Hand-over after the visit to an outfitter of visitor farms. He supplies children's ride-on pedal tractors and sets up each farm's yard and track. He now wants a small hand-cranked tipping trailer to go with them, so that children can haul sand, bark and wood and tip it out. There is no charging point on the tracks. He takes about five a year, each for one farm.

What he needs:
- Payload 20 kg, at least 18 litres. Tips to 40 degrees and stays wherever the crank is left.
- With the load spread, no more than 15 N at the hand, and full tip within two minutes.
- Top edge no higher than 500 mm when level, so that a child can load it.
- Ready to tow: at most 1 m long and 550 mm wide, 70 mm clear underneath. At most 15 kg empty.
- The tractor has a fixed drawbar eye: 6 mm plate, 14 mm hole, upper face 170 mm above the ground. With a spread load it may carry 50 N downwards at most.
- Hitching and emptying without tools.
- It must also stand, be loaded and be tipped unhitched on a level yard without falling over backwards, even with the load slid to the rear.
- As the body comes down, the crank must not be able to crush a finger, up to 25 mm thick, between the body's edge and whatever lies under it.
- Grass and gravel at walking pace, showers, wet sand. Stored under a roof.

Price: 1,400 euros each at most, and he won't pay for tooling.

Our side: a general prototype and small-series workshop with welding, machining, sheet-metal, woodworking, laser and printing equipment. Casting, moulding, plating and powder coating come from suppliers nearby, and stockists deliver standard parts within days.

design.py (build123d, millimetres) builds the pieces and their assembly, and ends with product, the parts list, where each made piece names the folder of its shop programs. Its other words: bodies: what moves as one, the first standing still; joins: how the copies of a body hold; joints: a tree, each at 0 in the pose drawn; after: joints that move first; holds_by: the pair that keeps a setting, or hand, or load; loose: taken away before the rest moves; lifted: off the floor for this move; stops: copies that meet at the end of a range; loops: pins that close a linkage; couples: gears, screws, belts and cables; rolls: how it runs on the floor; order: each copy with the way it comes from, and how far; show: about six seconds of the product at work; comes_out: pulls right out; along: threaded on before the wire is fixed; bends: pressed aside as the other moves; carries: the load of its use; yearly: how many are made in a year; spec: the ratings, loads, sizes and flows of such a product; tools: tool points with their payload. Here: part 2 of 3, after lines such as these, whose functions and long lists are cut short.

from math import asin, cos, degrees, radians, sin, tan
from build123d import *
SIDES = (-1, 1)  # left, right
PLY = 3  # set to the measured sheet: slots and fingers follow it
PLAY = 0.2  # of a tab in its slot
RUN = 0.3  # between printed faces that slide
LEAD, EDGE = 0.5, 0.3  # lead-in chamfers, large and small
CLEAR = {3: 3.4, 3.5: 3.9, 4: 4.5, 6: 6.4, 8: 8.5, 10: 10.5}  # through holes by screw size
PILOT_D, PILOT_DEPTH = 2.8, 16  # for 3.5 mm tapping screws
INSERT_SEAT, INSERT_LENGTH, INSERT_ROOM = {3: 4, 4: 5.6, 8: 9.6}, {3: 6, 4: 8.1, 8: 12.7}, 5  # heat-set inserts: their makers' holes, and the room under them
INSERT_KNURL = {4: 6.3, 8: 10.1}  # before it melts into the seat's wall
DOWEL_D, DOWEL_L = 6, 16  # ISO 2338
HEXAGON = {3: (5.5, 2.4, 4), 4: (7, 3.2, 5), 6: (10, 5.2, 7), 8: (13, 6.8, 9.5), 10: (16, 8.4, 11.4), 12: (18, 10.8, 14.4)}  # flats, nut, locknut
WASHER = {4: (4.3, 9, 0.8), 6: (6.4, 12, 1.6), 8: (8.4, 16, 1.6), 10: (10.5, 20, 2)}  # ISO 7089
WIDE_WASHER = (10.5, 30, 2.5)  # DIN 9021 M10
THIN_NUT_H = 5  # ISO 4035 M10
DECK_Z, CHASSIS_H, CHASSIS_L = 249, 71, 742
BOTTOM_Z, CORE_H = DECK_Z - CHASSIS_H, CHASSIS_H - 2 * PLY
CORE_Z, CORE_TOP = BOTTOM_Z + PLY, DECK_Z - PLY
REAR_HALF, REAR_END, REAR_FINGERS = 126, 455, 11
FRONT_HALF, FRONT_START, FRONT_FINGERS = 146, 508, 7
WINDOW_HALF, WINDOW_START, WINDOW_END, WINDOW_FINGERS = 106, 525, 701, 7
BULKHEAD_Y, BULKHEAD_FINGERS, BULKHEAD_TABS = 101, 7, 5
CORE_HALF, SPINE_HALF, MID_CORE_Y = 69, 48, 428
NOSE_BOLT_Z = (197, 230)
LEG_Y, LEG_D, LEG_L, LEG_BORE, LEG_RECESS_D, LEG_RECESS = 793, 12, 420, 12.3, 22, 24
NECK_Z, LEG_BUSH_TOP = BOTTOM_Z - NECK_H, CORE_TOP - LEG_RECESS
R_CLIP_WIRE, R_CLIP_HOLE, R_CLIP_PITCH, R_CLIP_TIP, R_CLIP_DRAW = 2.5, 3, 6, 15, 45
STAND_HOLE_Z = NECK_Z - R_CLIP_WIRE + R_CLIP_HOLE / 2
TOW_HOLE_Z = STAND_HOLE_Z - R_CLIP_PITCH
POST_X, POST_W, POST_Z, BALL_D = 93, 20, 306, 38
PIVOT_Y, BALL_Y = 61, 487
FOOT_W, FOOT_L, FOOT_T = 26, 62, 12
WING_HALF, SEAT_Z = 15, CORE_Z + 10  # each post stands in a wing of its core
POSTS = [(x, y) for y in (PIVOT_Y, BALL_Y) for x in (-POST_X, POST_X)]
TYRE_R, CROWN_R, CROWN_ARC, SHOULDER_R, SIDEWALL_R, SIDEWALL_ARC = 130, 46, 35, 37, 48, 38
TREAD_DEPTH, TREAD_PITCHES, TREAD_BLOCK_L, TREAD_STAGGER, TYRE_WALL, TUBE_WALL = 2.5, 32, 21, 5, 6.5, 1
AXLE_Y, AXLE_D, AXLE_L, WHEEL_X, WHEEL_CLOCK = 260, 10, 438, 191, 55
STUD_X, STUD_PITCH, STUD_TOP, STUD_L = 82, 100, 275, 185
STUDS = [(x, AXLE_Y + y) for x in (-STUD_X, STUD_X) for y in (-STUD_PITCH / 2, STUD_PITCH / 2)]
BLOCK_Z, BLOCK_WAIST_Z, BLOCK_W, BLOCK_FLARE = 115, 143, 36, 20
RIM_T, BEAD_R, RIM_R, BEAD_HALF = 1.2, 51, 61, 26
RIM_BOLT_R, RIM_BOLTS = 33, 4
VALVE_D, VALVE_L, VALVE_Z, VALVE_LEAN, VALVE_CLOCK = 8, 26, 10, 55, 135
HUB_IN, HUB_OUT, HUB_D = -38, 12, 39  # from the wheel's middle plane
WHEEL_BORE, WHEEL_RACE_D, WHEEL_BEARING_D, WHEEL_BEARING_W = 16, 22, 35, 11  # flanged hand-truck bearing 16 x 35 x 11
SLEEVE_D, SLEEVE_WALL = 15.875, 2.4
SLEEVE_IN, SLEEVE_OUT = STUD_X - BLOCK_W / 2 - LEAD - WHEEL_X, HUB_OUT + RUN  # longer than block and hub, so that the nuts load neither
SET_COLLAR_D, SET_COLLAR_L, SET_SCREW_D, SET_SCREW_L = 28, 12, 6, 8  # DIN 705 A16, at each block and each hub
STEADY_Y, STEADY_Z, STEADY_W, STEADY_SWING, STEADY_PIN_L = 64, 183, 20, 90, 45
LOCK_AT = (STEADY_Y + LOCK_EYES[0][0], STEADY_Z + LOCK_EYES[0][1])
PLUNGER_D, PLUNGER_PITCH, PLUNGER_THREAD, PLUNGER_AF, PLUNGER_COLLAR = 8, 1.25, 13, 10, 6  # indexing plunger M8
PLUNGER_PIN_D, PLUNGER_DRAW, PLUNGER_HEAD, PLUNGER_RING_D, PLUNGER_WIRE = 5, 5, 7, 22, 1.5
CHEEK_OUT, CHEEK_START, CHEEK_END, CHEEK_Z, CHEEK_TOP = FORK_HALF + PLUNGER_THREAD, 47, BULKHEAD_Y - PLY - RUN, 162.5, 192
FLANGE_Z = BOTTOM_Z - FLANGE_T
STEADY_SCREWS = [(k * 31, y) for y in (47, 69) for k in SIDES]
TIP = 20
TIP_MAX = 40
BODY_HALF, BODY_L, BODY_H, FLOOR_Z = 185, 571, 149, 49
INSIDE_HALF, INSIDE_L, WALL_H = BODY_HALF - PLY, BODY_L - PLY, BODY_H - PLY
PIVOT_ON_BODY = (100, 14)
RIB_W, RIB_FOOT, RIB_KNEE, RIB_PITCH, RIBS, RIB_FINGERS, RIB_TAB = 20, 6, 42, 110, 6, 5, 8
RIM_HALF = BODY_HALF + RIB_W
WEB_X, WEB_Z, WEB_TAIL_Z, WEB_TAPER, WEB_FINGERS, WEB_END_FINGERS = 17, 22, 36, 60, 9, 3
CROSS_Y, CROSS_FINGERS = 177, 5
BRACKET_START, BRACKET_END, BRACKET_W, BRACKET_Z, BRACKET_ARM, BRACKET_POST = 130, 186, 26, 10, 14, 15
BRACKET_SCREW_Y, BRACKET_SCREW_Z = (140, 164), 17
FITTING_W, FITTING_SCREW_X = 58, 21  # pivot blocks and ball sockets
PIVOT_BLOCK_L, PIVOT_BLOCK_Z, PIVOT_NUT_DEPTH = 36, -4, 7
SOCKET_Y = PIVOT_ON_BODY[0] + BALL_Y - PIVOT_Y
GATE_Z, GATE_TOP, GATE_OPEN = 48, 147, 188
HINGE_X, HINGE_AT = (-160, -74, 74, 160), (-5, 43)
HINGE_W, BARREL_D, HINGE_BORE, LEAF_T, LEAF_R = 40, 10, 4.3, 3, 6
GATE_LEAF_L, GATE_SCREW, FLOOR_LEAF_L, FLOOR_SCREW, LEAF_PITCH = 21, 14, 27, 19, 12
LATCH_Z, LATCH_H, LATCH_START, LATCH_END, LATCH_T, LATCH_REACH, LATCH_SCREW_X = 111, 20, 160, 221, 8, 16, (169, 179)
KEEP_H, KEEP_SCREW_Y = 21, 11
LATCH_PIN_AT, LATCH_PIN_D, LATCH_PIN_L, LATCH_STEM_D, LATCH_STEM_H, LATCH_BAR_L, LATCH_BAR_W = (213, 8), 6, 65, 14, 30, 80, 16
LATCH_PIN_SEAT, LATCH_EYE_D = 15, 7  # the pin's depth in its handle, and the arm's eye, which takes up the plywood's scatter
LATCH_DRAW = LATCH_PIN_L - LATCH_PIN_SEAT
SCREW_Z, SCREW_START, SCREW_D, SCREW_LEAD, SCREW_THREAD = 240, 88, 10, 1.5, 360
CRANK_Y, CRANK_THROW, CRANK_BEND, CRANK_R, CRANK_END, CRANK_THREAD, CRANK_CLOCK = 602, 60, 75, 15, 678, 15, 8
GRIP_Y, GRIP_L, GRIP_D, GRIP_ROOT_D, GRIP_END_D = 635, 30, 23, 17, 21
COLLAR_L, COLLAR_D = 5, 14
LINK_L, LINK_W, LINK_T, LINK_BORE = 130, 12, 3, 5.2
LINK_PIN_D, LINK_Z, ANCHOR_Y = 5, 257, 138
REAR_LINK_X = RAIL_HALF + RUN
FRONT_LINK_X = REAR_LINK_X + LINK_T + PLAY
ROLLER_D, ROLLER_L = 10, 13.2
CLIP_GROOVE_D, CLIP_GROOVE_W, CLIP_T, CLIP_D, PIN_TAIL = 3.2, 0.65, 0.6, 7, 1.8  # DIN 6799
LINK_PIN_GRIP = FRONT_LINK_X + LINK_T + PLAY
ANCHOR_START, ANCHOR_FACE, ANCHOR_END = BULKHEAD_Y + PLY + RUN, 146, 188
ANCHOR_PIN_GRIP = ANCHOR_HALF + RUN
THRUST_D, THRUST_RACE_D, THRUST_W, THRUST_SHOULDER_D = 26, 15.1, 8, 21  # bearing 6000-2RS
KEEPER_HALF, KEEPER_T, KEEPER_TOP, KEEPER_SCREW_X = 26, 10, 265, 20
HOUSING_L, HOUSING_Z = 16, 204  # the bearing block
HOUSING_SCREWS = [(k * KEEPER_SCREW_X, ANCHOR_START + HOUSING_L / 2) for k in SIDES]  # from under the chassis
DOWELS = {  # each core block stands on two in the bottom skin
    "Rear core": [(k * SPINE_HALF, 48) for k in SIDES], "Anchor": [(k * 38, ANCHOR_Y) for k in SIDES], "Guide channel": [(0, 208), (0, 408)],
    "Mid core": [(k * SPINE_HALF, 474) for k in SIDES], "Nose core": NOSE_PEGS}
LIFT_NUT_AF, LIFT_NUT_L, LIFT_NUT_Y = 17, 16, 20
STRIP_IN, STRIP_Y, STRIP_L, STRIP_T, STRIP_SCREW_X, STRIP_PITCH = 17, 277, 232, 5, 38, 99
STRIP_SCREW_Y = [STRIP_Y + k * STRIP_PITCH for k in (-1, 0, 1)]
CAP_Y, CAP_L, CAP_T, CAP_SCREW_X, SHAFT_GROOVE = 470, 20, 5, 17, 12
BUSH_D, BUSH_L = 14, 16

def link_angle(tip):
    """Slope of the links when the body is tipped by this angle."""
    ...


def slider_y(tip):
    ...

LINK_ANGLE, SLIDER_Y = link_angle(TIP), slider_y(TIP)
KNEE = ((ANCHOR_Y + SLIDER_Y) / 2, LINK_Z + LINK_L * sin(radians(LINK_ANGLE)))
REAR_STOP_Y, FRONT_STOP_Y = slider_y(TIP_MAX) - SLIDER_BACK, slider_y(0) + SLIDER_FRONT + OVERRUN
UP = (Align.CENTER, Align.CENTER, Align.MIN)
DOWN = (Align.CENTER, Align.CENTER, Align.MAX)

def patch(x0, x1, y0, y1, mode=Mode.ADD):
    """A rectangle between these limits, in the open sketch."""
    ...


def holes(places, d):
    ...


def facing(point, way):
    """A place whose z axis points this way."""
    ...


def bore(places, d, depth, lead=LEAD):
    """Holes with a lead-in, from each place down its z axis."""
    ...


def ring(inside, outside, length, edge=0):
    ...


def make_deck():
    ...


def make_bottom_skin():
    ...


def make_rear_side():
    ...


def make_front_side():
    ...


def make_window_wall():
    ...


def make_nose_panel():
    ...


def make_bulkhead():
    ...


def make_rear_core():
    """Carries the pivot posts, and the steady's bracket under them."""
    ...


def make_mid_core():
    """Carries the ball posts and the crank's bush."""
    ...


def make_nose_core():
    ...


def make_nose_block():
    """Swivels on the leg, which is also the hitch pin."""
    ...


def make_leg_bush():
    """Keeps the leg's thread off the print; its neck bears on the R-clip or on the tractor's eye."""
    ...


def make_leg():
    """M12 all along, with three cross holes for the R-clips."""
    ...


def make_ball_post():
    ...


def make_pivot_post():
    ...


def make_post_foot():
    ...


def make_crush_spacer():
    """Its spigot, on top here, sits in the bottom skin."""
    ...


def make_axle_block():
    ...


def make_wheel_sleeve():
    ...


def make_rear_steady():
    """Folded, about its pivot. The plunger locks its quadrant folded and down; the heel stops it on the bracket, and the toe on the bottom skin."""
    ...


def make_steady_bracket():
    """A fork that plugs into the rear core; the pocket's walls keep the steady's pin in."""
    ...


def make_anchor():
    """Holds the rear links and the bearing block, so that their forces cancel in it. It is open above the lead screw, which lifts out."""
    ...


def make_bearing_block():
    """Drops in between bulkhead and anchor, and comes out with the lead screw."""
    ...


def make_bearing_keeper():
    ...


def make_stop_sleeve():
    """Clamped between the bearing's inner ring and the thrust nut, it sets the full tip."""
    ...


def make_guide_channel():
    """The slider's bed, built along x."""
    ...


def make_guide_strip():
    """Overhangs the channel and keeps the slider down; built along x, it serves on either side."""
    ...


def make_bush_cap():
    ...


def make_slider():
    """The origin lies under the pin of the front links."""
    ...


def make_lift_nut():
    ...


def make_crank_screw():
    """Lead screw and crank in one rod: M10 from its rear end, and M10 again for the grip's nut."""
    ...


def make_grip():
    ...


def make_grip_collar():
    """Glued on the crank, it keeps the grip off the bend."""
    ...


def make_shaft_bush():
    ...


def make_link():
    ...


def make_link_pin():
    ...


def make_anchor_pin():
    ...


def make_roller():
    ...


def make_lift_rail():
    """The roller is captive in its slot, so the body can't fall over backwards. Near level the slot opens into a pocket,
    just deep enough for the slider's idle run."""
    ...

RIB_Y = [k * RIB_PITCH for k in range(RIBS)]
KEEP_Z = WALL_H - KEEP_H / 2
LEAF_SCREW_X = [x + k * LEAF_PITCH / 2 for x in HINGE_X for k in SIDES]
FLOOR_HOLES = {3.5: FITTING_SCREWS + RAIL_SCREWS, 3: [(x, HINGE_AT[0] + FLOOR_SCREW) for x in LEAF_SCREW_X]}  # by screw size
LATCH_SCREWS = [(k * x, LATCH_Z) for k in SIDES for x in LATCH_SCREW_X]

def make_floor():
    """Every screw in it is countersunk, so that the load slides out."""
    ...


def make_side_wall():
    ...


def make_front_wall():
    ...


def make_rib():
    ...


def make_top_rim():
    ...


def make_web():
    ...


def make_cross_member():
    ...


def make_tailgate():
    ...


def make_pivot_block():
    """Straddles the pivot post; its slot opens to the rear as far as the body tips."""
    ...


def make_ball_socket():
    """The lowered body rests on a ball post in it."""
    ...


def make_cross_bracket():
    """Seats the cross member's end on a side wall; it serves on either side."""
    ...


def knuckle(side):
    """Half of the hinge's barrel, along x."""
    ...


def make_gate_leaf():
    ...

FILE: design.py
def make_floor_leaf():
    face, start = FLOOR_Z - HINGE_AT[1], BARREL_D / 2 + LEAD
    with BuildPart() as p:
        with BuildSketch(Plane.XY.offset(face)) as leaf:
            patch(-HINGE_W / 2, HINGE_W / 2, start, FLOOR_LEAF_L)
            fillet(leaf.vertices().group_by(Axis.Y)[-1], LEAF_R)
            holes([(k * LEAF_PITCH / 2, FLOOR_SCREW) for k in SIDES], CLEAR[3])
        extrude(amount=-LEAF_T)
        with BuildSketch(Plane.YZ.offset(RUN / 2)):
            Polygon((0, -BARREL_D / 2 + 1), (BARREL_D + 3, face - LEAF_T), (BARREL_D + 3, face - 1.5), (0, face - 1.5), align=None)
        extrude(amount=(HINGE_W - RUN) / 2)
        knuckle(1)
        bore([facing((HINGE_W / 2, 0, 0), (1, 0, 0))], HINGE_BORE, HINGE_W, EDGE)
    return p.part


def latch_bore(d, height):
    bore([facing((*LATCH_PIN_AT, k * height / 2), (0, 0, k)) for k in SIDES], d, height / 2)


def make_latch_arm():
    """Reaches round the gate's corner; turned over, it serves on the left."""
    with BuildPart() as p:
        with BuildSketch() as plan:
            patch(LATCH_START, LATCH_END, -PLY - LATCH_T, -PLY)
            patch(RIM_HALF + LEAD, LATCH_END, -PLY, LATCH_REACH)
            fillet(plan.vertices().group_by(Axis.X)[-1], 1.5)
        extrude(amount=LATCH_H / 2, both=True)
        latch_bore(LATCH_EYE_D, LATCH_H)
        bore([facing((x, -PLY, 0), (0, 1, 0)) for x in LATCH_SCREW_X], CLEAR[3], LATCH_T, EDGE)
    return p.part


def make_latch_block():
    """Sits in the corner of wall, rear rib and rim."""
    with BuildPart() as p:
        with BuildSketch() as plan:
            patch(BODY_HALF, LATCH_END, PLY, LATCH_REACH + 1)
            patch(RIM_HALF + PLAY, LATCH_END, 0, PLY)
            chamfer(plan.vertices().group_by(Axis.X)[-1], 2)
        extrude(amount=KEEP_H / 2, both=True)
        latch_bore(CLEAR[LATCH_PIN_D], KEEP_H)
        bore([facing((BODY_HALF, KEEP_SCREW_Y, 0), (-1, 0, 0))], PILOT_D, PILOT_DEPTH, EDGE)
    return p.part


def make_latch_handle():
    """Glued on the steel latch pin, with a bar for a child's whole hand."""
    with BuildPart() as p:
        with BuildSketch(Plane.XY.offset(LATCH_STEM_H)):
            SlotCenterToCenter(LATCH_BAR_L - LATCH_BAR_W, LATCH_BAR_W, rotation=90)
        extrude(amount=LATCH_BAR_W)
        rims = p.edges().group_by(Axis.Z)
        chamfer(rims[0] + rims[-1], LATCH_BAR_W / 4)
        Cylinder(LATCH_STEM_D / 2, LATCH_STEM_H + LATCH_BAR_W / 2, align=UP)
        bore([facing((0, 0, 0), (0, 0, -1))], LATCH_PIN_D + RUN, LATCH_PIN_SEAT, EDGE)
    return p.part


# ================================================================ bought wheel 4.10/3.50-4, axis z, outer side up
VALVE = Rotation(0, 0, VALVE_CLOCK) * Location((BEAD_R, 0, VALVE_Z), (0, -VALVE_LEAN, 0)) * Location((0, 0, -VALVE_D))


def tyre_section(under, seat=BEAD_R):
    """The section this far under the tread's surface: crown, shoulder and sidewall arcs down to the bead."""
    with BuildSketch(Plane.XZ) as s:
        with BuildLine():
            crown = CenterArc((TYRE_R - CROWN_R, 0), CROWN_R - under, -CROWN_ARC, 2 * CROWN_ARC)
            shoulder = JernArc(crown @ 1, crown % 1, SHOULDER_R - under, 90 - CROWN_ARC)
            wall = JernArc(shoulder @ 1, shoulder % 1, SIDEWALL_R - under, SIDEWALL_ARC)
            half = BEAD_HALF + TREAD_DEPTH - under
            bead = Polyline(wall @ 1, (RIM_R - 1, half), (seat, half))
            mirror([shoulder, wall, bead], Plane.XZ)
            Line((seat, -half), (seat, half))
        make_face()
    return s.sketch


def tread_block(outline, centre, radius):
    """A block of this outline on the carcass; its outer face has this centre and radius in section."""
    with BuildPart() as p:
        with BuildSketch(Plane.YZ.offset(TYRE_R - 28)):
            with Locations((TREAD_STAGGER, 0)):
                Polygon(*outline, align=None)
        extrude(amount=29)
        with BuildSketch(Plane.XZ):
            with Locations(centre):
                Circle(radius)
                Circle(radius - TREAD_DEPTH - 1, mode=Mode.SUBTRACT)
        revolve(axis=Axis.Z, mode=Mode.INTERSECT)
    return p.part


def make_tyre():
    """On each half of the tread an H-shaped block and a shoulder block, with a zigzag groove between them."""
    a, crown_centre = TREAD_BLOCK_L / 2, Vector(TYRE_R - CROWN_R, 0)
    shoulder_centre = crown_centre + Vector(CROWN_R - SHOULDER_R, 0).rotate(Axis.Z, CROWN_ARC)
    blocks = [tread_block([(-a, 1.5), (a, 1.5), (a, 9), (1.5, 9), (1.5, 11), (a, 11), (a, 21), (3, 18), (-3, 21), (-a, 18), (-a, 11), (-1.5, 11), (-1.5, 9), (-a, 9)], crown_centre, CROWN_R),
              tread_block([(-a, 20.5), (-3, 23.5), (3, 20.5), (a, 23.5), (a - 1.5, 36), (1.5 - a, 36)], shoulder_centre, SHOULDER_R)]
    with BuildPart() as p:
        revolve(tyre_section(TREAD_DEPTH), Axis.Z)
        revolve(tyre_section(TYRE_WALL), Axis.Z, mode=Mode.SUBTRACT)
        add([b.rotate(Axis.X, turn).rotate(Axis.Z, 360 * k / TREAD_PITCHES, transform=True) for b in blocks for turn in (0, 180) for k in range(TREAD_PITCHES)])
    return p.part


def make_inner_tube():
    with BuildPart() as p:
        revolve(tyre_section(TYRE_WALL), Axis.Z)
        with Locations(VALVE):  # straight TR13 stem
            Cylinder(VALVE_D / 2, VALVE_L + VALVE_D, align=UP)
        revolve(tyre_section(TYRE_WALL + TUBE_WALL, BEAD_R + TUBE_WALL), Axis.Z, mode=Mode.SUBTRACT)
    return p.part


def rim_half(side):
    """A pressed dish with its bead seat and curled flange."""
    t, flange = RIM_T, BEAD_HALF + RIM_T
    with BuildPart() as p:
        with BuildSketch(Plane.XZ):
            outline = [(HUB_D / 2, 0), (BEAD_R - 4, 0), (BEAD_R, 4), (BEAD_R, BEAD_HALF), (RIM_R - 1, BEAD_HALF), (RIM_R + 1, BEAD_HALF + 3), (RIM_R, BEAD_HALF + 4), (RIM_R - 2, flange),
                       (BEAD_R + 1, flange), (BEAD_R - t, BEAD_HALF - 1), (BEAD_R - t, 4 + t / 2), (BEAD_R - 4 - t / 2, t), (HUB_D / 2, t)]
            Polygon(*[(r, side * z) for r, z in outline[::side]], align=None)
        revolve(axis=Axis.Z)
        with PolarLocations(RIM_BOLT_R, RIM_BOLTS):
            Hole(CLEAR[8] / 2)
    return p.part


def make_outer_rim():
    with BuildPart() as p:
        add(rim_half(1))
        with Locations(VALVE):
            Cylinder(VALVE_D / 2 + PLAY, VALVE_L, align=UP, mode=Mode.SUBTRACT)
    return p.part


def make_inner_rim():
    """The half that carries the hub tube."""
    with BuildPart() as p:
        add(rim_half(-1))
        with Locations((0, 0, HUB_IN + 2)):
            Cylinder(HUB_D / 2, HUB_OUT - HUB_IN - 4, align=UP)
        Hole(WHEEL_BEARING_D / 2)
    return p.part


def make_wheel_bearing_outer():
    with BuildPart() as p:
        with BuildSketch(Plane.XZ):
            patch(WHEEL_RACE_D / 2 + 0.1, WHEEL_BEARING_D / 2, -WHEEL_BEARING_W, -LEAD)
            patch(WHEEL_BEARING_D / 2, HUB_D / 2 - LEAD, -2, -LEAD)
        revolve(axis=Axis.Z)
    return p.part


def make_wheel_bearing_inner():
    with BuildPart() as p:
        with BuildSketch(Plane.XZ):
            patch(WHEEL_BORE / 2, WHEEL_RACE_D / 2, -WHEEL_BEARING_W, 0)
        revolve(axis=Axis.Z)
    return p.part


# ================================================================ standard parts
def shank(d, length):
    with Locations((0, 0, 0.12 * d - length)):
        Cylinder(d / 2, length - 0.12 * d, align=UP)
        Cone(0.38 * d, d / 2, 0.12 * d, align=DOWN)


def hexagon(flats, height):
    with BuildPart() as p:
        with BuildSketch():
            RegularPolygon(flats / 2, 6, major_radius=False)
        extrude(amount=height)
        with BuildSketch(Plane.XZ):
            r, edge = flats / 2, flats / 16
            Polygon((0, 0), (r, 0), (1.16 * r, edge), (1.16 * r, height - edge), (r, height), (0, height), align=None)
        revolve(axis=Axis.Z, mode=Mode.INTERSECT)
    return p.part


def key_socket(flats, top, depth):
    with BuildSketch(Plane.XY.offset(top)) as s:
        RegularPolygon(flats / 2, 6, major_radius=False)
    extrude(s.sketch, amount=-depth, mode=Mode.SUBTRACT)


def make_nut(d, lock=False):
    flats, height, overall = HEXAGON[d]
    with BuildPart() as p:
        add(hexagon(flats, height))
        if lock:
            with Locations((0, 0, height)):
                Cone(0.47 * flats, 0.4 * flats, overall - height, align=UP)
        Hole(d / 2)
    return p.part


def make_stop_nut():
    with BuildPart() as p:
        add(hexagon(HEXAGON[SCREW_D][0], THIN_NUT_H))
        Hole(SCREW_D / 2)
    return p.part


def make_hex_bolt(d, length):
    with BuildPart() as p:
        add(hexagon(HEXAGON[d][0], 0.66 * d))
        shank(d, length)
    return p.part


def make_cap_screw(d, length):
    head, key = {4: (7, 3), 6: (10, 5), 8: (13, 6)}[d]
    with BuildPart() as p:
        Cylinder(head / 2, d, align=UP)
        chamfer(p.edges().sort_by(Axis.Z)[-1], d / 10)
        key_socket(key, d, 0.55 * d)
        shank(d, length)
    return p.part


def make_pan_screw(d, length):
    head, height = {3: (5.6, 2.4), 3.5: (6.6, 2.9)}[d]
    with BuildPart() as p:
        Cylinder(head / 2, height, align=UP)
        fillet(p.edges().sort_by(Axis.Z)[-1], height / 2)
        with Locations((0, 0, height)):
            for turn in (0, 90):
                Box(head / 2, d / 5, height / 2, rotation=(0, 0, turn), align=DOWN, mode=Mode.SUBTRACT)
        shank(d, length)
    return p.part


def make_countersunk_m3(length):
    with BuildPart() as p:
        Cone(1.5, 3.35, 1.85, align=DOWN)
        shank(3, length)
        key_socket(2, 0, 1.3)
    return p.part


def make_countersunk_m4(length):
    with BuildPart() as p:
        Cone(2, 4.48, 2.48, align=DOWN)
        shank(4, length)
        key_socket(2.5, 0, 1.7)
    return p.part


def make_floor_screw(d, length):
    """A countersunk wood screw with a cross recess."""
    point = 1.2 * d
    with BuildPart() as p:
        with BuildSketch(Plane.XZ):
            Polygon((0, 0), (0, -length), (0.15, -length), (d / 2, point - length), (d / 2, -d / 2), (d, 0), align=None)
        revolve(axis=Axis.Z)
        for turn in (0, 90):
            Box(d, d / 5, d / 3, rotation=(0, 0, turn), align=DOWN, mode=Mode.SUBTRACT)
    return p.part


def make_set_screw():
    with BuildPart() as p:
        shank(SET_SCREW_D, SET_SCREW_L)
        key_socket(SET_SCREW_D / 2, 0, 3.5)
    return p.part


def make_set_collar():
    with BuildPart() as p:
        add(ring(WHEEL_BORE, SET_COLLAR_D, SET_COLLAR_L, LEAD))
        bore([facing((SET_COLLAR_D / 2, 0, SET_COLLAR_L / 2), (1, 0, 0))], SET_SCREW_D, SET_COLLAR_D / 2, 0)
    return p.part


def make_leg_clip():
    """An R-clip about the leg's axis: its straight wire lies in the hole, and its hump springs round the rod."""
    hump_arc, bend_r, spread, back = 40, 3, 20, 22
    with BuildPart() as p:
        with BuildLine() as path:
            hump = CenterArc((0, 0), (LEG_D + R_CLIP_WIRE) / 2, -hump_arc, 2 * hump_arc)
            mouth = JernArc(hump @ 1, hump % 1, bend_r, -2 * hump_arc)
            PolarLine(mouth @ 1, 4, direction=mouth % 1)
            waist = JernArc(hump @ 0, -(hump % 0), bend_r, hump_arc + spread)
            arm = PolarLine(waist @ 1, back, direction=waist % 1)
            eye = JernArc(arm @ 1, arm % 1, (arm @ 1).X / (1 + cos(radians(spread))), -180 - spread)
            Line(eye @ 1, (0, R_CLIP_TIP))
        with BuildSketch(Plane.XZ.offset(-R_CLIP_TIP)):
            Circle(R_CLIP_WIRE / 2)
        sweep(path=path.wire())
    return p.part


def make_plunger_body():
    with BuildPart() as p:
        add(hexagon(PLUNGER_AF, PLUNGER_COLLAR))
        shank(PLUNGER_D, PLUNGER_THREAD)
        Hole((PLUNGER_PIN_D + PLAY / 2) / 2)
    return p.part


def make_plunger_pin():
    """Its spring, within the body, holds it out; the ring draws it."""
    with BuildPart() as p:
        with Locations((0, 0, PLUNGER_COLLAR)):
            shank(PLUNGER_PIN_D, PLUNGER_COLLAR + PLUNGER_THREAD + PLUNGER_DRAW)
            Cylinder(PLUNGER_HEAD / 2, PLUNGER_HEAD, align=UP)
        with Locations((0, 0, PLUNGER_COLLAR + (PLUNGER_HEAD + PLUNGER_RING_D) / 2)):
            Torus(PLUNGER_RING_D / 2, PLUNGER_WIRE / 2, rotation=(90, 0, 0))
    return p.part


def make_rod(d, length):
    with BuildPart() as p:
        Cylinder(d / 2, length, align=DOWN)
        chamfer(p.edges().filter_by(GeomType.CIRCLE), 0.6)
    return p.part


def make_dowel(d, length):
    with BuildPart() as p:
        Cylinder(d / 2, length, align=UP)
        chamfer(p.edges().filter_by(GeomType.CIRCLE), d / 10)
    return p.part


def make_insert(d):
    # as it sits in its seat; the knurl that has melted into the wall is left off
    with BuildPart() as p:
        Cylinder(INSERT_SEAT[d] / 2, INSERT_LENGTH[d], align=DOWN)
        Hole(d / 2)
    return p.part


def make_e_clip():
    with BuildPart() as p:
        with BuildSketch():
            Circle(CLIP_D / 2)
            Circle(CLIP_GROOVE_D / 2, mode=Mode.SUBTRACT)
            patch(0, CLIP_D, -1.35, 1.35, Mode.SUBTRACT)
        extrude(amount=CLIP_T)
    return p.part


# ================================================================ places
X, Y, Z = Vector(1, 0, 0), Vector(0, 1, 0), Vector(0, 0, 1)
BODY = Location((0, PIVOT_Y, POST_Z), (TIP, 0, 0)) * Location((0, -PIVOT_ON_BODY[0], -PIVOT_ON_BODY[1]))
CRANK = Location((0, 0, SCREW_Z), (0, -CRANK_CLOCK, 0))
WHEELS = [Plane(origin=(k * WHEEL_X, AXLE_Y, TYRE_R), x_dir=Y.rotate(Axis.X, WHEEL_CLOCK), z_dir=k * X).location for k in SIDES]
LINK_PINS = [(SLIDER_Y, LINK_Z), KNEE]
R_CLIP_Z = [z - (R_CLIP_HOLE - R_CLIP_WIRE) / 2 for z in (STAND_HOLE_Z, TOW_HOLE_Z)]  # each wire lies on its hole's lower side
HINGE_SIDES = [-1 if x < 0 else 1 for x in HINGE_X]  # the pins' heads point outward


def lengthwise(x, y=0, z=0):
    """A panel that stands along y with its middle plane at x."""
    return Plane(origin=(x - PLY / 2, y, z), x_dir=Y, z_dir=X).location


def crosswise(y, x=0, z=0, side=1):
    """A panel that stands across with its rear face at y; side -1 turns it end for end."""
    return Plane(origin=(x, y + PLY * (side > 0), z), x_dir=side * X, z_dir=-side * Y).location


def link_place(x, y, angle):
    return Plane(origin=(x - LINK_T / 2, y, LINK_Z), x_dir=Y.rotate(Axis.X, angle), z_dir=X).location


def on_body(x, y, z):
    return tuple((BODY * Location((x, y, z))).position)


if __name__ == "__main__":
    rear_side, front_side, window_wall, nose_panel = make_rear_side(), make_front_side(), make_window_wall(), make_nose_panel()
    ball_post, pivot_post, post_foot, crush_spacer, axle_block = make_ball_post(), make_pivot_post(), make_post_foot(), make_crush_spacer(), make_axle_block()
    side_wall, rib, web, cross_bracket = make_side_wall(), make_rib(), make_web(), make_cross_bracket()
    pivot_block, ball_socket, gate_leaf, floor_leaf = make_pivot_block(), make_ball_socket(), make_gate_leaf(), make_floor_leaf()
    latch_arm, latch_block, latch_pin, latch_handle = make_latch_arm(), make_latch_block(), make_dowel(LATCH_PIN_D, LATCH_PIN_L), make_latch_handle()
    link, link_pin, e_clip, guide_strip, wheel_sleeve = make_link(), make_link_pin(), make_e_clip(), make_guide_strip(), make_wheel_sleeve()
    tyre, inner_tube, outer_rim, inner_rim = make_tyre(), make_inner_tube(), make_outer_rim(), make_inner_rim()
    bearing_outer, bearing_inner = make_wheel_bearing_outer(), make_wheel_bearing_inner()
    nut = {d: make_nut(d) for d in (8, 10)}
    locknut = {d: make_nut(d, lock=True) for d in (3, 4, 6, 10, 12)}
    washer = {d: ring(*sizes) for d, sizes in WASHER.items()}
    insert = {d: make_insert(d) for d in INSERT_LENGTH}
    wide_washer, stud, stop_nut = ring(*WIDE_WASHER), make_rod(10, STUD_L), make_stop_nut()
    post_bolt, rim_bolt, nose_bolt = make_hex_bolt(8, 40), make_hex_bolt(8, 12), make_cap_screw(8, 55)
    pivot_bolt, hinge_pin, keeper_screw, block_screw = make_cap_screw(6, 75), make_cap_screw(4, 50), make_cap_screw(4, 18), make_cap_screw(4, 35)
    leaf_screw, latch_screw, wall_screw, floor_screw = make_pan_screw(3, 12), make_pan_screw(3, 20), make_pan_screw(3.5, 16), make_floor_screw(3.5, 16)
    strip_screw, sunk_screw, steady_screw = make_countersunk_m3(16), make_countersunk_m3(12), make_countersunk_m4(20)
    dowel, leg_clip, set_collar, set_screw, roller = make_dowel(DOWEL_D, DOWEL_L), make_leg_clip(), make_set_collar(), make_set_screw(), make_roller()

    under_foot = BOTTOM_Z - FOOT_T
    collars = [Plane(origin=(k * x, AXLE_Y, TYRE_R), x_dir=-Z, z_dir=k * X).location for k in SIDES for x in (STUD_X + BLOCK_W / 2, WHEEL_X + HUB_IN - RUN - SET_COLLAR_L)]
    hub_ends = [(w, z, k) for w in WHEELS for z, k in ((HUB_IN, -1), (HUB_OUT, 1))]
    rim_bolts = [w * p for w in WHEELS for p in PolarLocations(RIM_BOLT_R, RIM_BOLTS).local_locations]
    strip_screws = [(k * STRIP_SCREW_X, y) for y in STRIP_SCREW_Y for k in SIDES]
    hinges = [BODY * Location((x, *HINGE_AT)) for x in HINGE_X]
    gate_screw_z = HINGE_AT[1] + GATE_SCREW
    pivot_nut = Plane(origin=(FITTING_W / 2 - PIVOT_NUT_DEPTH, *PIVOT_ON_BODY), x_dir=Y, z_dir=X).location
    plunger = Plane(origin=(-CHEEK_OUT, *LOCK_AT), x_dir=Y, z_dir=-X).location

    assembly = Compound(children=[
        Location((0, 0, BOTTOM_Z)) * make_bottom_skin(),  # Bottom skin-1
        Location((0, 0, CORE_TOP)) * make_deck(),  # Deck-1
        crosswise(BULKHEAD_Y, z=BOTTOM_Z) * make_bulkhead(),  # Bulkhead-1
        *[lengthwise(k * (REAR_HALF - PLY / 2), 0, BOTTOM_Z) * rear_side for k in SIDES],  # Rear side

        *[lengthwise(k * (FRONT_HALF - PLY / 2), FRONT_START, BOTTOM_Z) * front_side for k in SIDES],  # Front side
        *[lengthwise(k * (WINDOW_HALF + PLY / 2), WINDOW_START, BOTTOM_Z) * window_wall for k in SIDES],  # Window wall
        *[crosswise(CHASSIS_L - PLY, k * SPINE_HALF, BOTTOM_Z, k) * nose_panel for k in SIDES],  # Nose panel
        Location() * make_rear_core(),  # Rear core-1
        Location() * make_mid_core(),  # Mid core-1
        Location() * make_nose_core(),  # Nose core-1
        Location() * make_nose_block(),  # Nose block-1
        *[facing((0, CHASSIS_L, z), -Y) * insert[8] for z in NOSE_BOLT_Z],  # Insert M8
        *[facing((0, WINDOW_END, z), -Y) * washer[8] for z in NOSE_BOLT_Z],  # Washer M8
        *[facing((0, WINDOW_END - WASHER[8][2], z), -Y) * nose_bolt for z in NOSE_BOLT_Z],  # Nose bolt
        *[Location((*p, BOTTOM_Z + LEAD)) * dowel for pair in DOWELS.values() for p in pair],  # Dowel
        Location((0, LEG_Y, NECK_Z)) * make_leg_bush(),  # Leg bush-1
        Location((0, LEG_Y, 0)) * make_leg(),  # Leg-1
        Location((0, LEG_Y, LEG_BUSH_TOP + PLAY)) * locknut[12],  # Leg nut-1
        *[Plane(origin=(0, LEG_Y, z), x_dir=-Y, z_dir=-Z).location * leg_clip for z in R_CLIP_Z],  # Leg clip
        *[Location(p) * pivot_post for p in POSTS[:2]],  # Pivot post
        *[Location(p) * ball_post for p in POSTS[2:]],  # Ball post
        *[facing((*p, SEAT_Z), -Z) * insert[8] for p in POSTS],  # Insert M8
        *[Location((*p, under_foot)) * post_foot for p in POSTS],  # Post foot
        *[facing((*p, under_foot), -Z) * washer[8] for p in POSTS],  # Washer M8
        *[facing((*p, under_foot - WASHER[8][2]), -Z) * post_bolt for p in POSTS],  # Post bolt

        *[facing((*p, CORE_TOP), -Z) * crush_spacer for p in STUDS],  # Crush spacer
        *[Location((k * STUD_X, AXLE_Y, 0)) * axle_block for k in SIDES],  # Axle block
        *[Location((*p, STUD_TOP)) * stud for p in STUDS],  # Stud
        *[facing((*p, z), way) * wide_washer for z, way in ((DECK_Z, Z), (BLOCK_Z, -Z)) for p in STUDS],  # Wide washer
        *[facing((*p, z), way) * locknut[10] for z, way in ((DECK_Z + WIDE_WASHER[2], Z), (BLOCK_Z - WIDE_WASHER[2], -Z)) for p in STUDS],  # Stud nut
        facing((AXLE_L / 2, AXLE_Y, TYRE_R), X) * make_rod(AXLE_D, AXLE_L),  # Axle-1
        *[w * facing((0, 0, z), k * Z) * washer[10] for w in WHEELS for z, k in zip((SLEEVE_IN, SLEEVE_OUT), SIDES)],  # Washer M10
        *[w * facing((0, 0, SLEEVE_IN - WASHER[10][2]), -Z) * locknut[10] for w in WHEELS],  # Axle locknut
        *[p * set_collar for p in collars],  # Set collar
        *[p * facing((SLEEVE_D / 2 + SET_SCREW_L, 0, SET_COLLAR_L / 2), X) * set_screw for p in collars],  # Set screw
        *[w * Location((0, 0, SLEEVE_OUT + WASHER[10][2])) * locknut[10] for w in WHEELS],  # Wheel nut
        *[w * Location((0, 0, SLEEVE_IN)) * wheel_sleeve for w in WHEELS],  # Wheel sleeve
        *[w * tyre for w in WHEELS],  # Tyre
        *[w * inner_tube for w in WHEELS],  # Inner tube
        *[w * outer_rim for w in WHEELS],  # Outer rim
        *[w * inner_rim for w in WHEELS],  # Inner rim
        *[w * facing((0, 0, z), k * Z) * bearing_outer for w, z, k in hub_ends],  # Wheel bearing outer ring
        *[w * facing((0, 0, z), k * Z) * bearing_inner for w, z, k in hub_ends],  # Wheel bearing inner ring
        *[p * Location((0, 0, RIM_T)) * rim_bolt for p in rim_bolts],  # Rim bolt
        *[p * facing((0, 0, -RIM_T), -Z) * nut[8] for p in rim_bolts],  # Rim nut

        Location() * make_anchor(),  # Anchor-1
        Rotation(0, 0, 90) * make_guide_channel(),  # Guide channel-1
        Location() * make_bearing_block(),  # Bearing block-1
        Location() * make_bearing_keeper(),  # Bearing keeper-1
        *[facing((k * KEEPER_SCREW_X, ANCHOR_START, SCREW_Z), -Y) * insert[4] for k in SIDES],  # Insert M4
        *[facing((k * KEEPER_SCREW_X, ANCHOR_START - KEEPER_T, SCREW_Z), -Y) * keeper_screw for k in SIDES],  # Keeper screw
        *[facing((*p, HOUSING_Z), -Z) * insert[4] for p in HOUSING_SCREWS],  # Insert M4
        *[facing((*p, BOTTOM_Z), -Z) * washer[4] for p in HOUSING_SCREWS],  # Washer M4
        *[facing((*p, BOTTOM_Z - WASHER[4][2]), -Z) * block_screw for p in HOUSING_SCREWS],  # Block screw
        facing((0, ANCHOR_START, SCREW_Z), Y) * ring(THRUST_RACE_D + 0.1, THRUST_D, THRUST_W),  # Screw bearing outer ring-1
        facing((0, ANCHOR_START, SCREW_Z), Y) * ring(SCREW_D, THRUST_RACE_D, THRUST_W),  # Screw bearing inner ring-1
        facing((0, ANCHOR_START + THRUST_W, SCREW_Z), Y) * make_stop_sleeve(),  # Stop sleeve-1
        facing((0, REAR_STOP_Y, SCREW_Z), -Y) * nut[10],  # Thrust nut-1
        facing((0, ANCHOR_START, SCREW_Z), -Y) * locknut[10],  # Thrust locknut-1
        *[facing((0, FRONT_STOP_Y + n * THIN_NUT_H, SCREW_Z), Y) * stop_nut for n in (0, 1)],  # Stop nut
        CRANK * make_crank_screw(),  # Crank screw-1
        CRANK * facing((CRANK_THROW, GRIP_Y - PLAY - COLLAR_L, 0), Y) * make_grip_collar(),  # Grip collar-1
        CRANK * facing((CRANK_THROW, GRIP_Y, 0), Y) * make_grip(),  # Grip-1
        CRANK * facing((CRANK_THROW, GRIP_Y + GRIP_L + RUN, 0), Y) * locknut[10],  # Grip nut-1
        facing((0, CAP_Y - BUSH_L / 2, SCREW_Z), Y) * make_shaft_bush(),  # Shaft bush-1
        Location((0, CAP_Y, 0)) * make_bush_cap(),  # Bush cap-1
        *[Location((k * CAP_SCREW_X, CAP_Y, CORE_TOP + CAP_T)) * sunk_screw for k in SIDES],  # Cap screw
        *[Location((*p, CORE_TOP)) * insert[3] for p in strip_screws + [(k * CAP_SCREW_X, CAP_Y) for k in SIDES]],  # Insert M3
        *[Location((0, STRIP_Y, DECK_Z), (0, 0, -90 * k)) * guide_strip for k in SIDES],  # Guide strip
        *[Location((*p, DECK_Z + STRIP_T)) * strip_screw for p in strip_screws],  # Strip screw
        Location((0, SLIDER_Y, 0)) * make_slider(),  # Slider-1
        Plane(origin=(0, SLIDER_Y + LIFT_NUT_Y, SCREW_Z), x_dir=Z, z_dir=Y).location * make_lift_nut(),  # Lift nut-1
        *[link_place(k * (REAR_LINK_X + LINK_T / 2), ANCHOR_Y, LINK_ANGLE) * link for k in SIDES],  # Link
        *[link_place(k * (FRONT_LINK_X + LINK_T / 2), SLIDER_Y, 180 - LINK_ANGLE) * link for k in SIDES],  # Link
        facing((0, ANCHOR_Y, LINK_Z), X) * make_anchor_pin(),  # Anchor pin-1
        *[facing((0, *p), X) * link_pin for p in LINK_PINS],  # Link pin
        *[Plane(origin=(k * grip, *p), x_dir=-Z, z_dir=k * X).location * e_clip for grip, p in zip((ANCHOR_PIN_GRIP, LINK_PIN_GRIP, LINK_PIN_GRIP), [(ANCHOR_Y, LINK_Z), *LINK_PINS]) for k in SIDES],  # E-clip
        *[facing((-ROLLER_L / 2, *p), X) * roller for p in (KNEE, (ANCHOR_Y, LINK_Z))],  # Roller
        BODY * make_lift_rail(),  # Lift rail-1

        Location() * make_steady_bracket(),  # Steady bracket-1
        *[facing((*p, CORE_Z), -Z) * insert[4] for p in STEADY_SCREWS],  # Insert M4
        *[facing((*p, FLANGE_Z), -Z) * steady_screw for p in STEADY_SCREWS],  # Steady screw
        Location((0, STEADY_Y, STEADY_Z)) * make_rear_steady(),  # Rear steady-1
        facing((-STEADY_PIN_L / 2, STEADY_Y, STEADY_Z), X) * make_dowel(DOWEL_D, STEADY_PIN_L),  # Steady pin-1
        plunger * insert[PLUNGER_D],  # Insert M8-7
        plunger * make_plunger_body(),  # Plunger body-1
        plunger * make_plunger_pin(),  # Plunger pin-1

        BODY * Location((0, 0, FLOOR_Z)) * make_floor(),  # Floor-1
        *[BODY * lengthwise(k * (BODY_HALF - PLY / 2)) * side_wall for k in SIDES],  # Side wall
        BODY * crosswise(INSIDE_L) * make_front_wall(),  # Front wall-1
        *[BODY * crosswise(y, side=k) * rib for k in SIDES for y in RIB_Y],  # Rib
        BODY * Location((0, 0, WALL_H)) * make_top_rim(),  # Top rim-1
        *[BODY * lengthwise(k * WEB_X) * web for k in SIDES],  # Web
        BODY * crosswise(CROSS_Y) * make_cross_member(),  # Cross member-1
        *[BODY * Location((k * (INSIDE_HALF - BRACKET_W / 2), 0, 0)) * cross_bracket for k in SIDES],  # Cross bracket
        *[BODY * Location((k * POST_X, PIVOT_ON_BODY[0], 0)) * pivot_block for k in SIDES],  # Pivot block
        *[BODY * Location((k * POST_X, SOCKET_Y, 0)) * ball_socket for k in SIDES],  # Ball socket
        *[BODY * facing((k * POST_X - FITTING_W / 2, *PIVOT_ON_BODY), -X) * washer[6] for k in SIDES],  # Pivot washer
        *[BODY * facing((k * POST_X - FITTING_W / 2 - WASHER[6][2], *PIVOT_ON_BODY), -X) * pivot_bolt for k in SIDES],  # Pivot bolt
        *[BODY * Location((k * POST_X, 0, 0)) * pivot_nut * locknut[6] for k in SIDES],  # Pivot nut
        *[BODY * Location((*p, FLOOR_Z + PLY)) * floor_screw for p in FLOOR_HOLES[3.5]],  # Floor screw
        *[BODY * facing((k * BODY_HALF, y, BRACKET_SCREW_Z), k * X) * wall_screw for k in SIDES for y in BRACKET_SCREW_Y],  # Wall screw
        *[BODY * facing((k * INSIDE_HALF, KEEP_SCREW_Y, KEEP_Z), -k * X) * wall_screw for k in SIDES],  # Wall screw
        *[BODY * Location((0, 0, KEEP_Z), (0, 90 - 90 * k, 0)) * latch_block for k in SIDES],  # Latch block
        *[BODY * Location((k * LATCH_PIN_AT[0], LATCH_PIN_AT[1], WALL_H - LATCH_DRAW)) * latch_pin for k in SIDES],  # Latch pin
        *[BODY * Location((k * LATCH_PIN_AT[0], LATCH_PIN_AT[1], WALL_H)) * latch_handle for k in SIDES],  # Latch handle

        BODY * crosswise(-PLY) * make_tailgate(),  # Tailgate-1
        *[h * gate_leaf for h in hinges],  # Gate leaf
        *[h * floor_leaf for h in hinges],  # Floor leaf
        *[h * facing((k * HINGE_W / 2, 0, 0), k * X) * hinge_pin for h, k in zip(hinges, HINGE_SIDES)],  # Hinge pin
        *[h * facing((-k * (HINGE_W / 2 + PLAY), 0, 0), -k * X) * locknut[4] for h, k in zip(hinges, HINGE_SIDES)],  # Hinge nut
        *[BODY * facing((x, -PLY - LEAF_T, gate_screw_z), -Y) * leaf_screw for x in LEAF_SCREW_X],  # Leaf screw
        *[BODY * Location((*p, FLOOR_Z + PLY)) * sunk_screw for p in FLOOR_HOLES[3]],  # Floor leaf screw
        *[BODY * facing((x, 0, gate_screw_z), Y) * locknut[3] for x in LEAF_SCREW_X],  # Leaf nut
        *[BODY * facing((*p, FLOOR_Z - LEAF_T), -Z) * locknut[3] for p in FLOOR_HOLES[3]],  # Leaf nut
        *[BODY * Location((0, 0, LATCH_Z), (0, 90 - 90 * k, 0)) * latch_arm for k in SIDES],  # Latch arm
        *[BODY * facing((x, 0, z), Y) * latch_screw for x, z in LATCH_SCREWS],  # Latch screw
        *[BODY * facing((x, -PLY - LATCH_T, z), -Y) * locknut[3] for x, z in LATCH_SCREWS],  # Latch nut
    ])


# ================================================================ product
def of(name, *numbers):
    return [f"{name}-{n}" for n in numbers]


def upto(name, first, last):
    return of(name, *range(first, last + 1))


def made(material, finish, *names):
    return {n: {"folder": n.lower().replace(" ", "_"), "material": material, "finish": finish} for n in names}


def bought(standard, *names, **more):
    return {n: {"bought": standard, **more} for n in names}


def put(copies, way=None, travel=None):
    copies = [copies] if isinstance(copies, str) else copies
    return {"put": copies} if way is None else {"put": copies, "from": tuple(way), "travel": travel}


def joined(how, one, *others):
    return [[one, other, how] for other in others]


FORWARD, UPWARD = Y.rotate(Axis.X, TIP), Z.rotate(Axis.X, TIP)  # the body's own axes
WHEEL = "pneumatic wheel 4.10/3.50-4, bolted steel rim, 16 mm ball bearings, 100 kg"
PLUNGER = f"spring indexing plunger M{PLUNGER_D}, pin {PLUNGER_PIN_D} x {PLUNGER_DRAW}, with pull ring and nylon patch, stainless"
BLACK, GREY = "#17181a plastic", "#8b8d96 plastic"
STROKE = [SLIDER_Y - slider_y(0), SLIDER_Y - slider_y(TIP_MAX)]  # rearward, from level to full tip; the idle run to the front stop is left out
TURNS = [360 * s / SCREW_LEAD for s in STROKE]
SWING = [link_angle(t) - LINK_ANGLE for t in (0, TIP_MAX)]
# The load bed is centred over the axle and tips behind it, as on other single-axle tippers. Hitched, the leg's two R-clips hold the nose down
# on the tractor's eye; unhitched, it is loaded and tipped on its leg and its rear steady, which is folded for towing. The gate is unlatched before tipping.
PAYLOAD_KG = 20
HAND_N = 100  # a hand's full force
STEADY_N = 270  # on the steady's sole, with the whole payload at the bed's rear edge
CORES = {name: of("Dowel", 2 * n + 1, 2 * n + 2) for n, name in enumerate(DOWELS)}
R_CLIPS_OUT = {"stand clip": R_CLIP_DRAW, "tow clip": R_CLIP_DRAW}
# The trailer is towed and worked by hand: it has no motor, supply, cable or board. The M10 screw locks itself and is the lift's brake.


def wheel_unit(n):
    """Wheel n without its bolts and the bearings' inner rings."""
    return [f"{name}-{n}" for name in ("Inner rim", "Outer rim", "Tyre", "Inner tube")] + of("Wheel bearing outer ring", 2 * n - 1, 2 * n)


def wheel_bolts(n, name):
    return upto(name, RIM_BOLTS * (n - 1) + 1, RIM_BOLTS * n)


def core_steps(name, *steps):
    """A core block takes its dowels and fittings on the bench, and is glued down on the bottom skin."""
    return [{"group": name.lower(), "steps": [put(f"{name}-1"), put(CORES[name], -Z, 20), *steps]}, put(f"@{name.lower()}", Z, 80)]


def wheel_steps(n):
    out = SIDES[n - 1] * X
    return [
        put(f"Set collar-{2 * n - 1}", out, 125), put(f"Set collar-{2 * n}", out, 85), put(of("Set screw", 2 * n - 1, 2 * n), -Z, 15),
        {"group": f"wheel {n}", "steps": [  # the wheel is sold with its rim bolted; the bolts are listed apart
            put(wheel_unit(n) + of("Wheel bearing inner ring", 2 * n - 1, 2 * n)),
            put(wheel_bolts(n, "Rim bolt"), out, 60), put(wheel_bolts(n, "Rim nut"), -out, 60)]},
        put(f"@wheel {n}", out, 110), put(f"Washer M10-{2 * n}", out, 45), put(f"Wheel nut-{n}", out, 45)]


product = {
    "name": "Hand-cranked tipping trailer",
    "yearly": 5,
    "pieces": {
        **made("plywood", "#dcbf94 birch plywood", "Bottom skin", "Deck", "Bulkhead", "Rear side", "Front side", "Window wall", "Nose panel",
               "Floor", "Side wall", "Front wall", "Rib", "Top rim", "Web", "Cross member", "Tailgate"),
        **made("PETG", "#05636a plastic", "Rear core"),
        **made("PETG", "#f0a0ac plastic", "Nose block"),
        **made("PETG", "#25405c plastic", "Latch arm"),
        **made("PETG", "#8a3b2e plastic", "Grip", "Grip collar"),
        **made("PETG", BLACK, "Mid core", "Nose core", "Crush spacer", "Axle block", "Anchor", "Bearing block", "Guide channel", "Slider", "Lift rail",
               "Cross bracket", "Pivot block", "Ball socket", "Latch block", "Latch handle", "Rear steady", "Steady bracket"),
        **made("PETG", GREY, "Pivot post", "Ball post", "Post foot", "Bearing keeper", "Bush cap", "Guide strip", "Gate leaf", "Floor leaf"),
        **made("mild steel S235", "blackened steel", "Link"),
        **made("bolt steel 23MnB4", "blackened steel", "Link pin", "Anchor pin"),  # turned from class 8.8 bolts
        **made("stainless steel 303", "stainless steel", "Stop sleeve"),
        **made("structural steel S355", "zinc steel", "Wheel sleeve"),
        **made("brass C360", "brass", "Roller", "Shaft bush", "Leg bush"),
        "Leg": {"folder": "leg", "material": "bolt steel 23MnB4", "finish": "zinc steel",
                "threads": [{"male": True, "d": LEG_D, "pitch": 1.75, "from": [0, 0, 0], "to": [0, 0, LEG_L]}]},
        "Lift nut": {"folder": "lift_nut", "material": "brass C360", "finish": "brass",
                     "threads": [{"male": False, "d": SCREW_D, "pitch": SCREW_LEAD, "from": [0, 0, 0], "to": [0, 0, LIFT_NUT_L]}]},
        "Crank screw": {"folder": "crank_screw", "material": "structural steel S355", "finish": "zinc steel", "threads": [
            {"male": True, "d": SCREW_D, "pitch": SCREW_LEAD, "from": [0, SCREW_START, 0], "to": [0, SCREW_START + SCREW_THREAD, 0]},
            {"male": True, "d": SCREW_D, "pitch": SCREW_LEAD, "from": [CRANK_THROW, CRANK_END, 0], "to": [CRANK_THROW, CRANK_END - CRANK_THREAD, 0]}]},
        **bought(WHEEL, "Tyre", material="rubber", finish="black rubber", grams=640),
        **bought(WHEEL, "Inner tube", material="rubber", finish="black rubber", grams=120),
        **bought(WHEEL, "Outer rim", material="steel DC01", finish="black paint", grams=180),
        **bought(WHEEL, "Inner rim", material="steel DC01", finish="black paint", grams=265),
        **bought(WHEEL, "Wheel bearing outer ring", material="bearing steel 100Cr6", finish="zinc steel", grams=35),
        **bought(WHEEL, "Wheel bearing inner ring", material="bearing steel 100Cr6", finish="zinc steel", grams=15),
        **bought(PLUNGER, "Plunger body", material="stainless steel 303", finish="stainless steel", grams=6, threads=[
            {"male": True, "d": PLUNGER_D, "pitch": PLUNGER_PITCH, "from": [0, 0, 0], "to": [0, 0, -PLUNGER_THREAD]}]),
        **bought(PLUNGER, "Plunger pin", material="stainless steel 303", finish="stainless steel", grams=8),
        **bought(f"ISO2338 {DOWEL_D}x{STEADY_PIN_L}", "Steady pin", finish="stainless steel"),
        **bought("BEARING 6000", "Screw bearing outer ring", "Screw bearing inner ring"),
        **bought(f"ROD M10x{AXLE_L}", "Axle", material="bolt steel 23MnB4"),  # DIN 976-1, class 8.8
        **bought(f"ROD M10x{STUD_L}", "Stud"),  # its nuts take 5 N m at most, for the plywood's sake
        **bought("ISO7040 M12", "Leg nut"),  # set once on the bench: the head that keeps the leg from dropping out
        **bought(f"R-clip {R_CLIP_WIRE} x 52 for shafts of 9 to 14", "Leg clip", material="spring steel", finish="zinc steel", grams=4, flexible=True),
        **bought("DIN 705 A16 set collar, tapped M6", "Set collar", material="free-cutting steel 11SMnPb30", finish="blackened steel", grams=37, threads=[
            {"male": False, "d": SET_SCREW_D, "pitch": 1, "from": [SET_COLLAR_D / 2, 0, SET_COLLAR_L / 2], "to": [WHEEL_BORE / 2, 0, SET_COLLAR_L / 2]}]),
        **bought(f"ISO4026 M{SET_SCREW_D}x{SET_SCREW_L}", "Set screw"), **bought(f"ISO2338 {DOWEL_D}x{DOWEL_L}", "Dowel"),
        **bought("ISO7040 M10", "Stud nut", "Axle locknut", "Wheel nut", "Thrust locknut"), **bought("ISO7040 M10", "Grip nut", finish="blackened steel"),
        **bought("ISO4032 M10", "Thrust nut"), **bought("ISO4035 M10", "Stop nut", finish="blackened steel"), **bought("ISO7089 M10", "Washer M10"),
        **bought("DIN 9021 washer 10.5 x 30 x 2.5", "Wide washer", material="mild steel S235", finish="zinc steel", grams=12),
        # the screws that go into inserts are bought with a nylon locking patch, which their names don't say
        **bought("ISO4017 M8x40", "Post bolt"), **bought("ISO4017 M8x12", "Rim bolt"), **bought("ISO4762 M8x55", "Nose bolt"),
        **bought("ISO4032 M8", "Rim nut"), **bought("ISO7089 M8", "Washer M8"),
        **bought("ISO4762 M6x75", "Pivot bolt", finish="blackened steel"), **bought("ISO7040 M6", "Pivot nut"), **bought("ISO7089 M6", "Pivot washer"),
        **bought("ISO4762 M4x50", "Hinge pin", finish="blackened steel"), **bought("ISO10511 M4", "Hinge nut"), **bought("ISO4762 M4x18", "Keeper screw"),
        **bought("ISO4762 M4x35", "Block screw"), **bought("ISO7089 M4", "Washer M4"), **bought("ISO10642 M4x20", "Steady screw"),
        **bought("ISO7045 M3x20", "Latch screw", finish="blackened steel"), **bought("ISO10511 M3", "Latch nut", finish="blackened steel"),
        **bought("ISO7045 M3x12", "Leaf screw", finish="blackened steel"), **bought("ISO10511 M3", "Leaf nut"),
        **bought("ISO10642 M3x16", "Strip screw", finish="blackened steel"), **bought("ISO10642 M3x12", "Cap screw", "Floor leaf screw"),
        **bought("WOOD 3.5x16", "Floor screw"), **bought("TAPPING 3.5x16", "Wall screw", finish="blackened steel"),
        **bought(f"INSERT M3x{INSERT_LENGTH[3]}", "Insert M3"),
        **{f"Insert M{d}": {"bought": f"brass heat-set insert M{d} x {INSERT_LENGTH[d]}, knurl {INSERT_KNURL[d]}, for a {INSERT_SEAT[d]} hole", "material": "brass C360", "finish": "brass",
                            "threads": [{"male": False, "d": d, "pitch": pitch, "from": [0, 0, 0], "to": [0, 0, -INSERT_LENGTH[d]]}]} for d, pitch in ((4, 0.7), (8, 1.25))},
        **bought("DIN6799 3.2", "E-clip"), **bought(f"ISO2338 {LATCH_PIN_D}x{LATCH_PIN_L}", "Latch pin", finish="blackened steel"),
    },
    "bodies": {
        "chassis": ["Bottom skin-1"],
        "left wheel": wheel_unit(1) + wheel_bolts(1, "Rim bolt") + wheel_bolts(1, "Rim nut"),
        "right wheel": wheel_unit(2) + wheel_bolts(2, "Rim bolt") + wheel_bolts(2, "Rim nut"),
        "leg": ["Leg-1", "Leg nut-1"],
        "stand clip": ["Leg clip-1"],
        "tow clip": ["Leg clip-2"],
        "steady": ["Rear steady-1"],
        "plunger": ["Plunger pin-1"],
        "crank": ["Crank screw-1", "Thrust nut-1", "Thrust locknut-1", "Stop sleeve-1", *of("Stop nut", 1, 2), "Screw bearing inner ring-1", "Grip collar-1", "Grip nut-1"],
        "grip": ["Grip-1"],
        "slider": ["Slider-1", "Lift nut-1"],
        "rear links": of("Link", 1, 2),
        "front links": [*of("Link", 3, 4), *of("Link pin", 1, 2), *upto("E-clip", 3, 6), "Roller-1"],
        "body": ["Floor-1", "Front wall-1", "Top rim-1", "Cross member-1", "Lift rail-1", *upto("Rib", 1, 2 * RIBS), *upto("Floor screw", 1, 12), *upto("Wall screw", 1, 6),
                 *[c for name in ("Side wall", "Web", "Cross bracket", "Pivot block", "Ball socket", "Pivot bolt", "Pivot washer", "Pivot nut", "Latch block") for c in of(name, 1, 2)],
                 *upto("Floor leaf", 1, 4), *upto("Hinge pin", 1, 4), *upto("Hinge nut", 1, 4), *upto("Floor leaf screw", 1, 8), *upto("Leaf nut", 9, 16)],
        "tailgate": ["Tailgate-1", *upto("Gate leaf", 1, 4), *upto("Leaf screw", 1, 8), *upto("Leaf nut", 1, 8), *of("Latch arm", 1, 2), *upto("Latch screw", 1, 4), *upto("Latch nut", 1, 4)],
        "left latch pin": ["Latch pin-1", "Latch handle-1"],
        "right latch pin": ["Latch pin-2", "Latch handle-2"],
    },
    "joins": [  # glue: waterproof PVA between plywood, epoxy on prints
        *[j for skin_copy in ("Bottom skin-1", "Deck-1") for j in joined(
            "glue", skin_copy, "Bulkhead-1", *[f"{name}-1" for name in CORES], *upto("Crush spacer", 1, 4),
            *[c for name in ("Rear side", "Front side", "Window wall", "Nose panel") for c in of(name, 1, 2)])],
        *[j for name, dowels in CORES.items() for j in joined("glue", f"{name}-1", *dowels)], ["Nose block-1", "Leg bush-1", "glue"],
        *joined("glue", "Bulkhead-1", *of("Rear side", 1, 2)),
        *joined("glue", "Floor-1", "Front wall-1", "Cross member-1", *of("Side wall", 1, 2), *of("Web", 1, 2)),
        *joined("glue", "Front wall-1", *of("Side wall", 1, 2), *of("Web", 1, 2)),
        *joined("glue", "Cross member-1", *of("Web", 1, 2), *of("Cross bracket", 1, 2)),
        *joined("glue", "Side wall-1", *upto("Rib", 1, RIBS)), *joined("glue", "Side wall-2", *upto("Rib", RIBS + 1, 2 * RIBS)),
        *joined("glue", "Top rim-1", "Front wall-1", *of("Side wall", 1, 2), *upto("Rib", 1, 2 * RIBS)),
        ["Crank screw-1", "Grip collar-1", "glue"], *[[f"Latch pin-{n}", f"Latch handle-{n}", "glue"] for n in (1, 2)],
        *joined("press", "Nose block-1", *of("Insert M8", 1, 2)),
        *[[post, f"Insert M8-{n}", "press"] for n, post in enumerate(of("Pivot post", 1, 2) + of("Ball post", 1, 2), 3)],
        *joined("press", "Anchor-1", *of("Insert M3", 1, 2)), *joined("press", "Bearing block-1", *upto("Insert M4", 1, 4)),
        *joined("press", "Rear core-1", *upto("Insert M4", 5, 8)), ["Steady bracket-1", "Insert M8-7", "press"],
        *joined("press", "Guide channel-1", *upto("Insert M3", 3, 6)), *joined("press", "Mid core-1", *of("Insert M3", 7, 8)),
        *[j for n, pin in enumerate(["Anchor pin-1", *of("Link pin", 1, 2)]) for j in joined("snap", pin, *of("E-clip", 2 * n + 1, 2 * n + 2))],
    ],

    "joints": [
        *[{"name": f"{side} wheel", "type": "hinge", "on": "chassis", "moves": f"{side} wheel", "at": [k * WHEEL_X, AXLE_Y, TYRE_R], "axis": [1, 0, 0]} for side, k in zip(("left", "right"), SIDES)],
        *[{"name": name, "type": "slide", "on": "leg", "moves": name, "at": [0, LEG_Y, z], "axis": [1, 0, 0], "range": [0, R_CLIP_DRAW], "loose": True} for name, z in zip(R_CLIPS_OUT, R_CLIP_Z)],
        # the leg is also the hitch's drop pin; the hand holds the nose while the clips are out
        {"name": "hitch", "type": "turn-slide", "on": "chassis", "moves": "leg", "at": [0, LEG_Y, CORE_Z], "axis": [0, 0, 1], "range": [0, CORE_TOP + 4],
         "after": R_CLIPS_OUT, "comes_out": True, "lifted": True, "holds_by": ["Leg clip-1", "Leg bush-1"]},
        {"name": "plunger", "type": "slide", "on": "chassis", "moves": "plunger", "at": [-CHEEK_OUT, *LOCK_AT], "axis": [-1, 0, 0], "range": [0, PLUNGER_DRAW]},
        {"name": "steady", "type": "hinge", "on": "chassis", "moves": "steady", "at": [0, STEADY_Y, STEADY_Z], "axis": [-1, 0, 0], "range": [0, STEADY_SWING],
         "after": {"plunger": PLUNGER_DRAW}, "holds_by": ["Plunger pin-1", "Rear steady-1"]},
        {"name": "crank", "type": "hinge", "on": "chassis", "moves": "crank", "at": [0, CAP_Y, SCREW_Z], "axis": [0, 1, 0], "range": TURNS},
        {"name": "grip", "type": "hinge", "on": "crank", "moves": "grip", "at": tuple((CRANK * Location((CRANK_THROW, GRIP_Y + GRIP_L / 2, 0))).position), "axis": [0, 1, 0]},
        {"name": "slider", "type": "slide", "on": "chassis", "moves": "slider", "at": [0, SLIDER_Y, SCREW_Z], "axis": [0, -1, 0], "range": STROKE},
        {"name": "rear links", "type": "hinge", "on": "chassis", "moves": "rear links", "at": [0, ANCHOR_Y, LINK_Z], "axis": [1, 0, 0], "range": SWING},
        {"name": "front links", "type": "hinge", "on": "slider", "moves": "front links", "at": [0, SLIDER_Y, LINK_Z], "axis": [-1, 0, 0], "range": SWING},
        {"name": "tip", "type": "hinge", "on": "chassis", "moves": "body", "at": [0, PIVOT_Y, POST_Z], "axis": [1, 0, 0], "range": [-TIP, TIP_MAX - TIP]},
        *[{"name": f"{side} latch", "type": "slide", "on": "body", "moves": f"{side} latch pin", "at": on_body(k * LATCH_PIN_AT[0], LATCH_PIN_AT[1], KEEP_Z),
           "axis": tuple(UPWARD), "range": [0, LATCH_DRAW + 3], "loose": True} for side, k in zip(("left", "right"), SIDES)],
        # the pins hold the gate shut; drawn, they leave it to the hand and its own weight
        {"name": "tailgate", "type": "hinge", "on": "body", "moves": "tailgate", "at": on_body(0, *HINGE_AT), "axis": [1, 0, 0], "range": [0, GATE_OPEN],
         "after": {"left latch": LATCH_DRAW, "right latch": LATCH_DRAW}, "holds_by": "hand"},
    ],
    "loops": [
        {"between": ["rear links", "front links"], "at": [0, *KNEE], "axis": [1, 0, 0]},
        {"between": ["body", "front links"], "type": "slot", "at": [0, *KNEE], "axis": [1, 0, 0], "along": tuple(FORWARD)},
    ],
    "bends": [[clip, "Leg-1"] for clip in of("Leg clip", 1, 2)],
    "couples": [{"follows": "slider", "drive": "crank", "ratio": SCREW_LEAD / 360, "between": ["Lift nut-1", "Crank screw-1"]}],
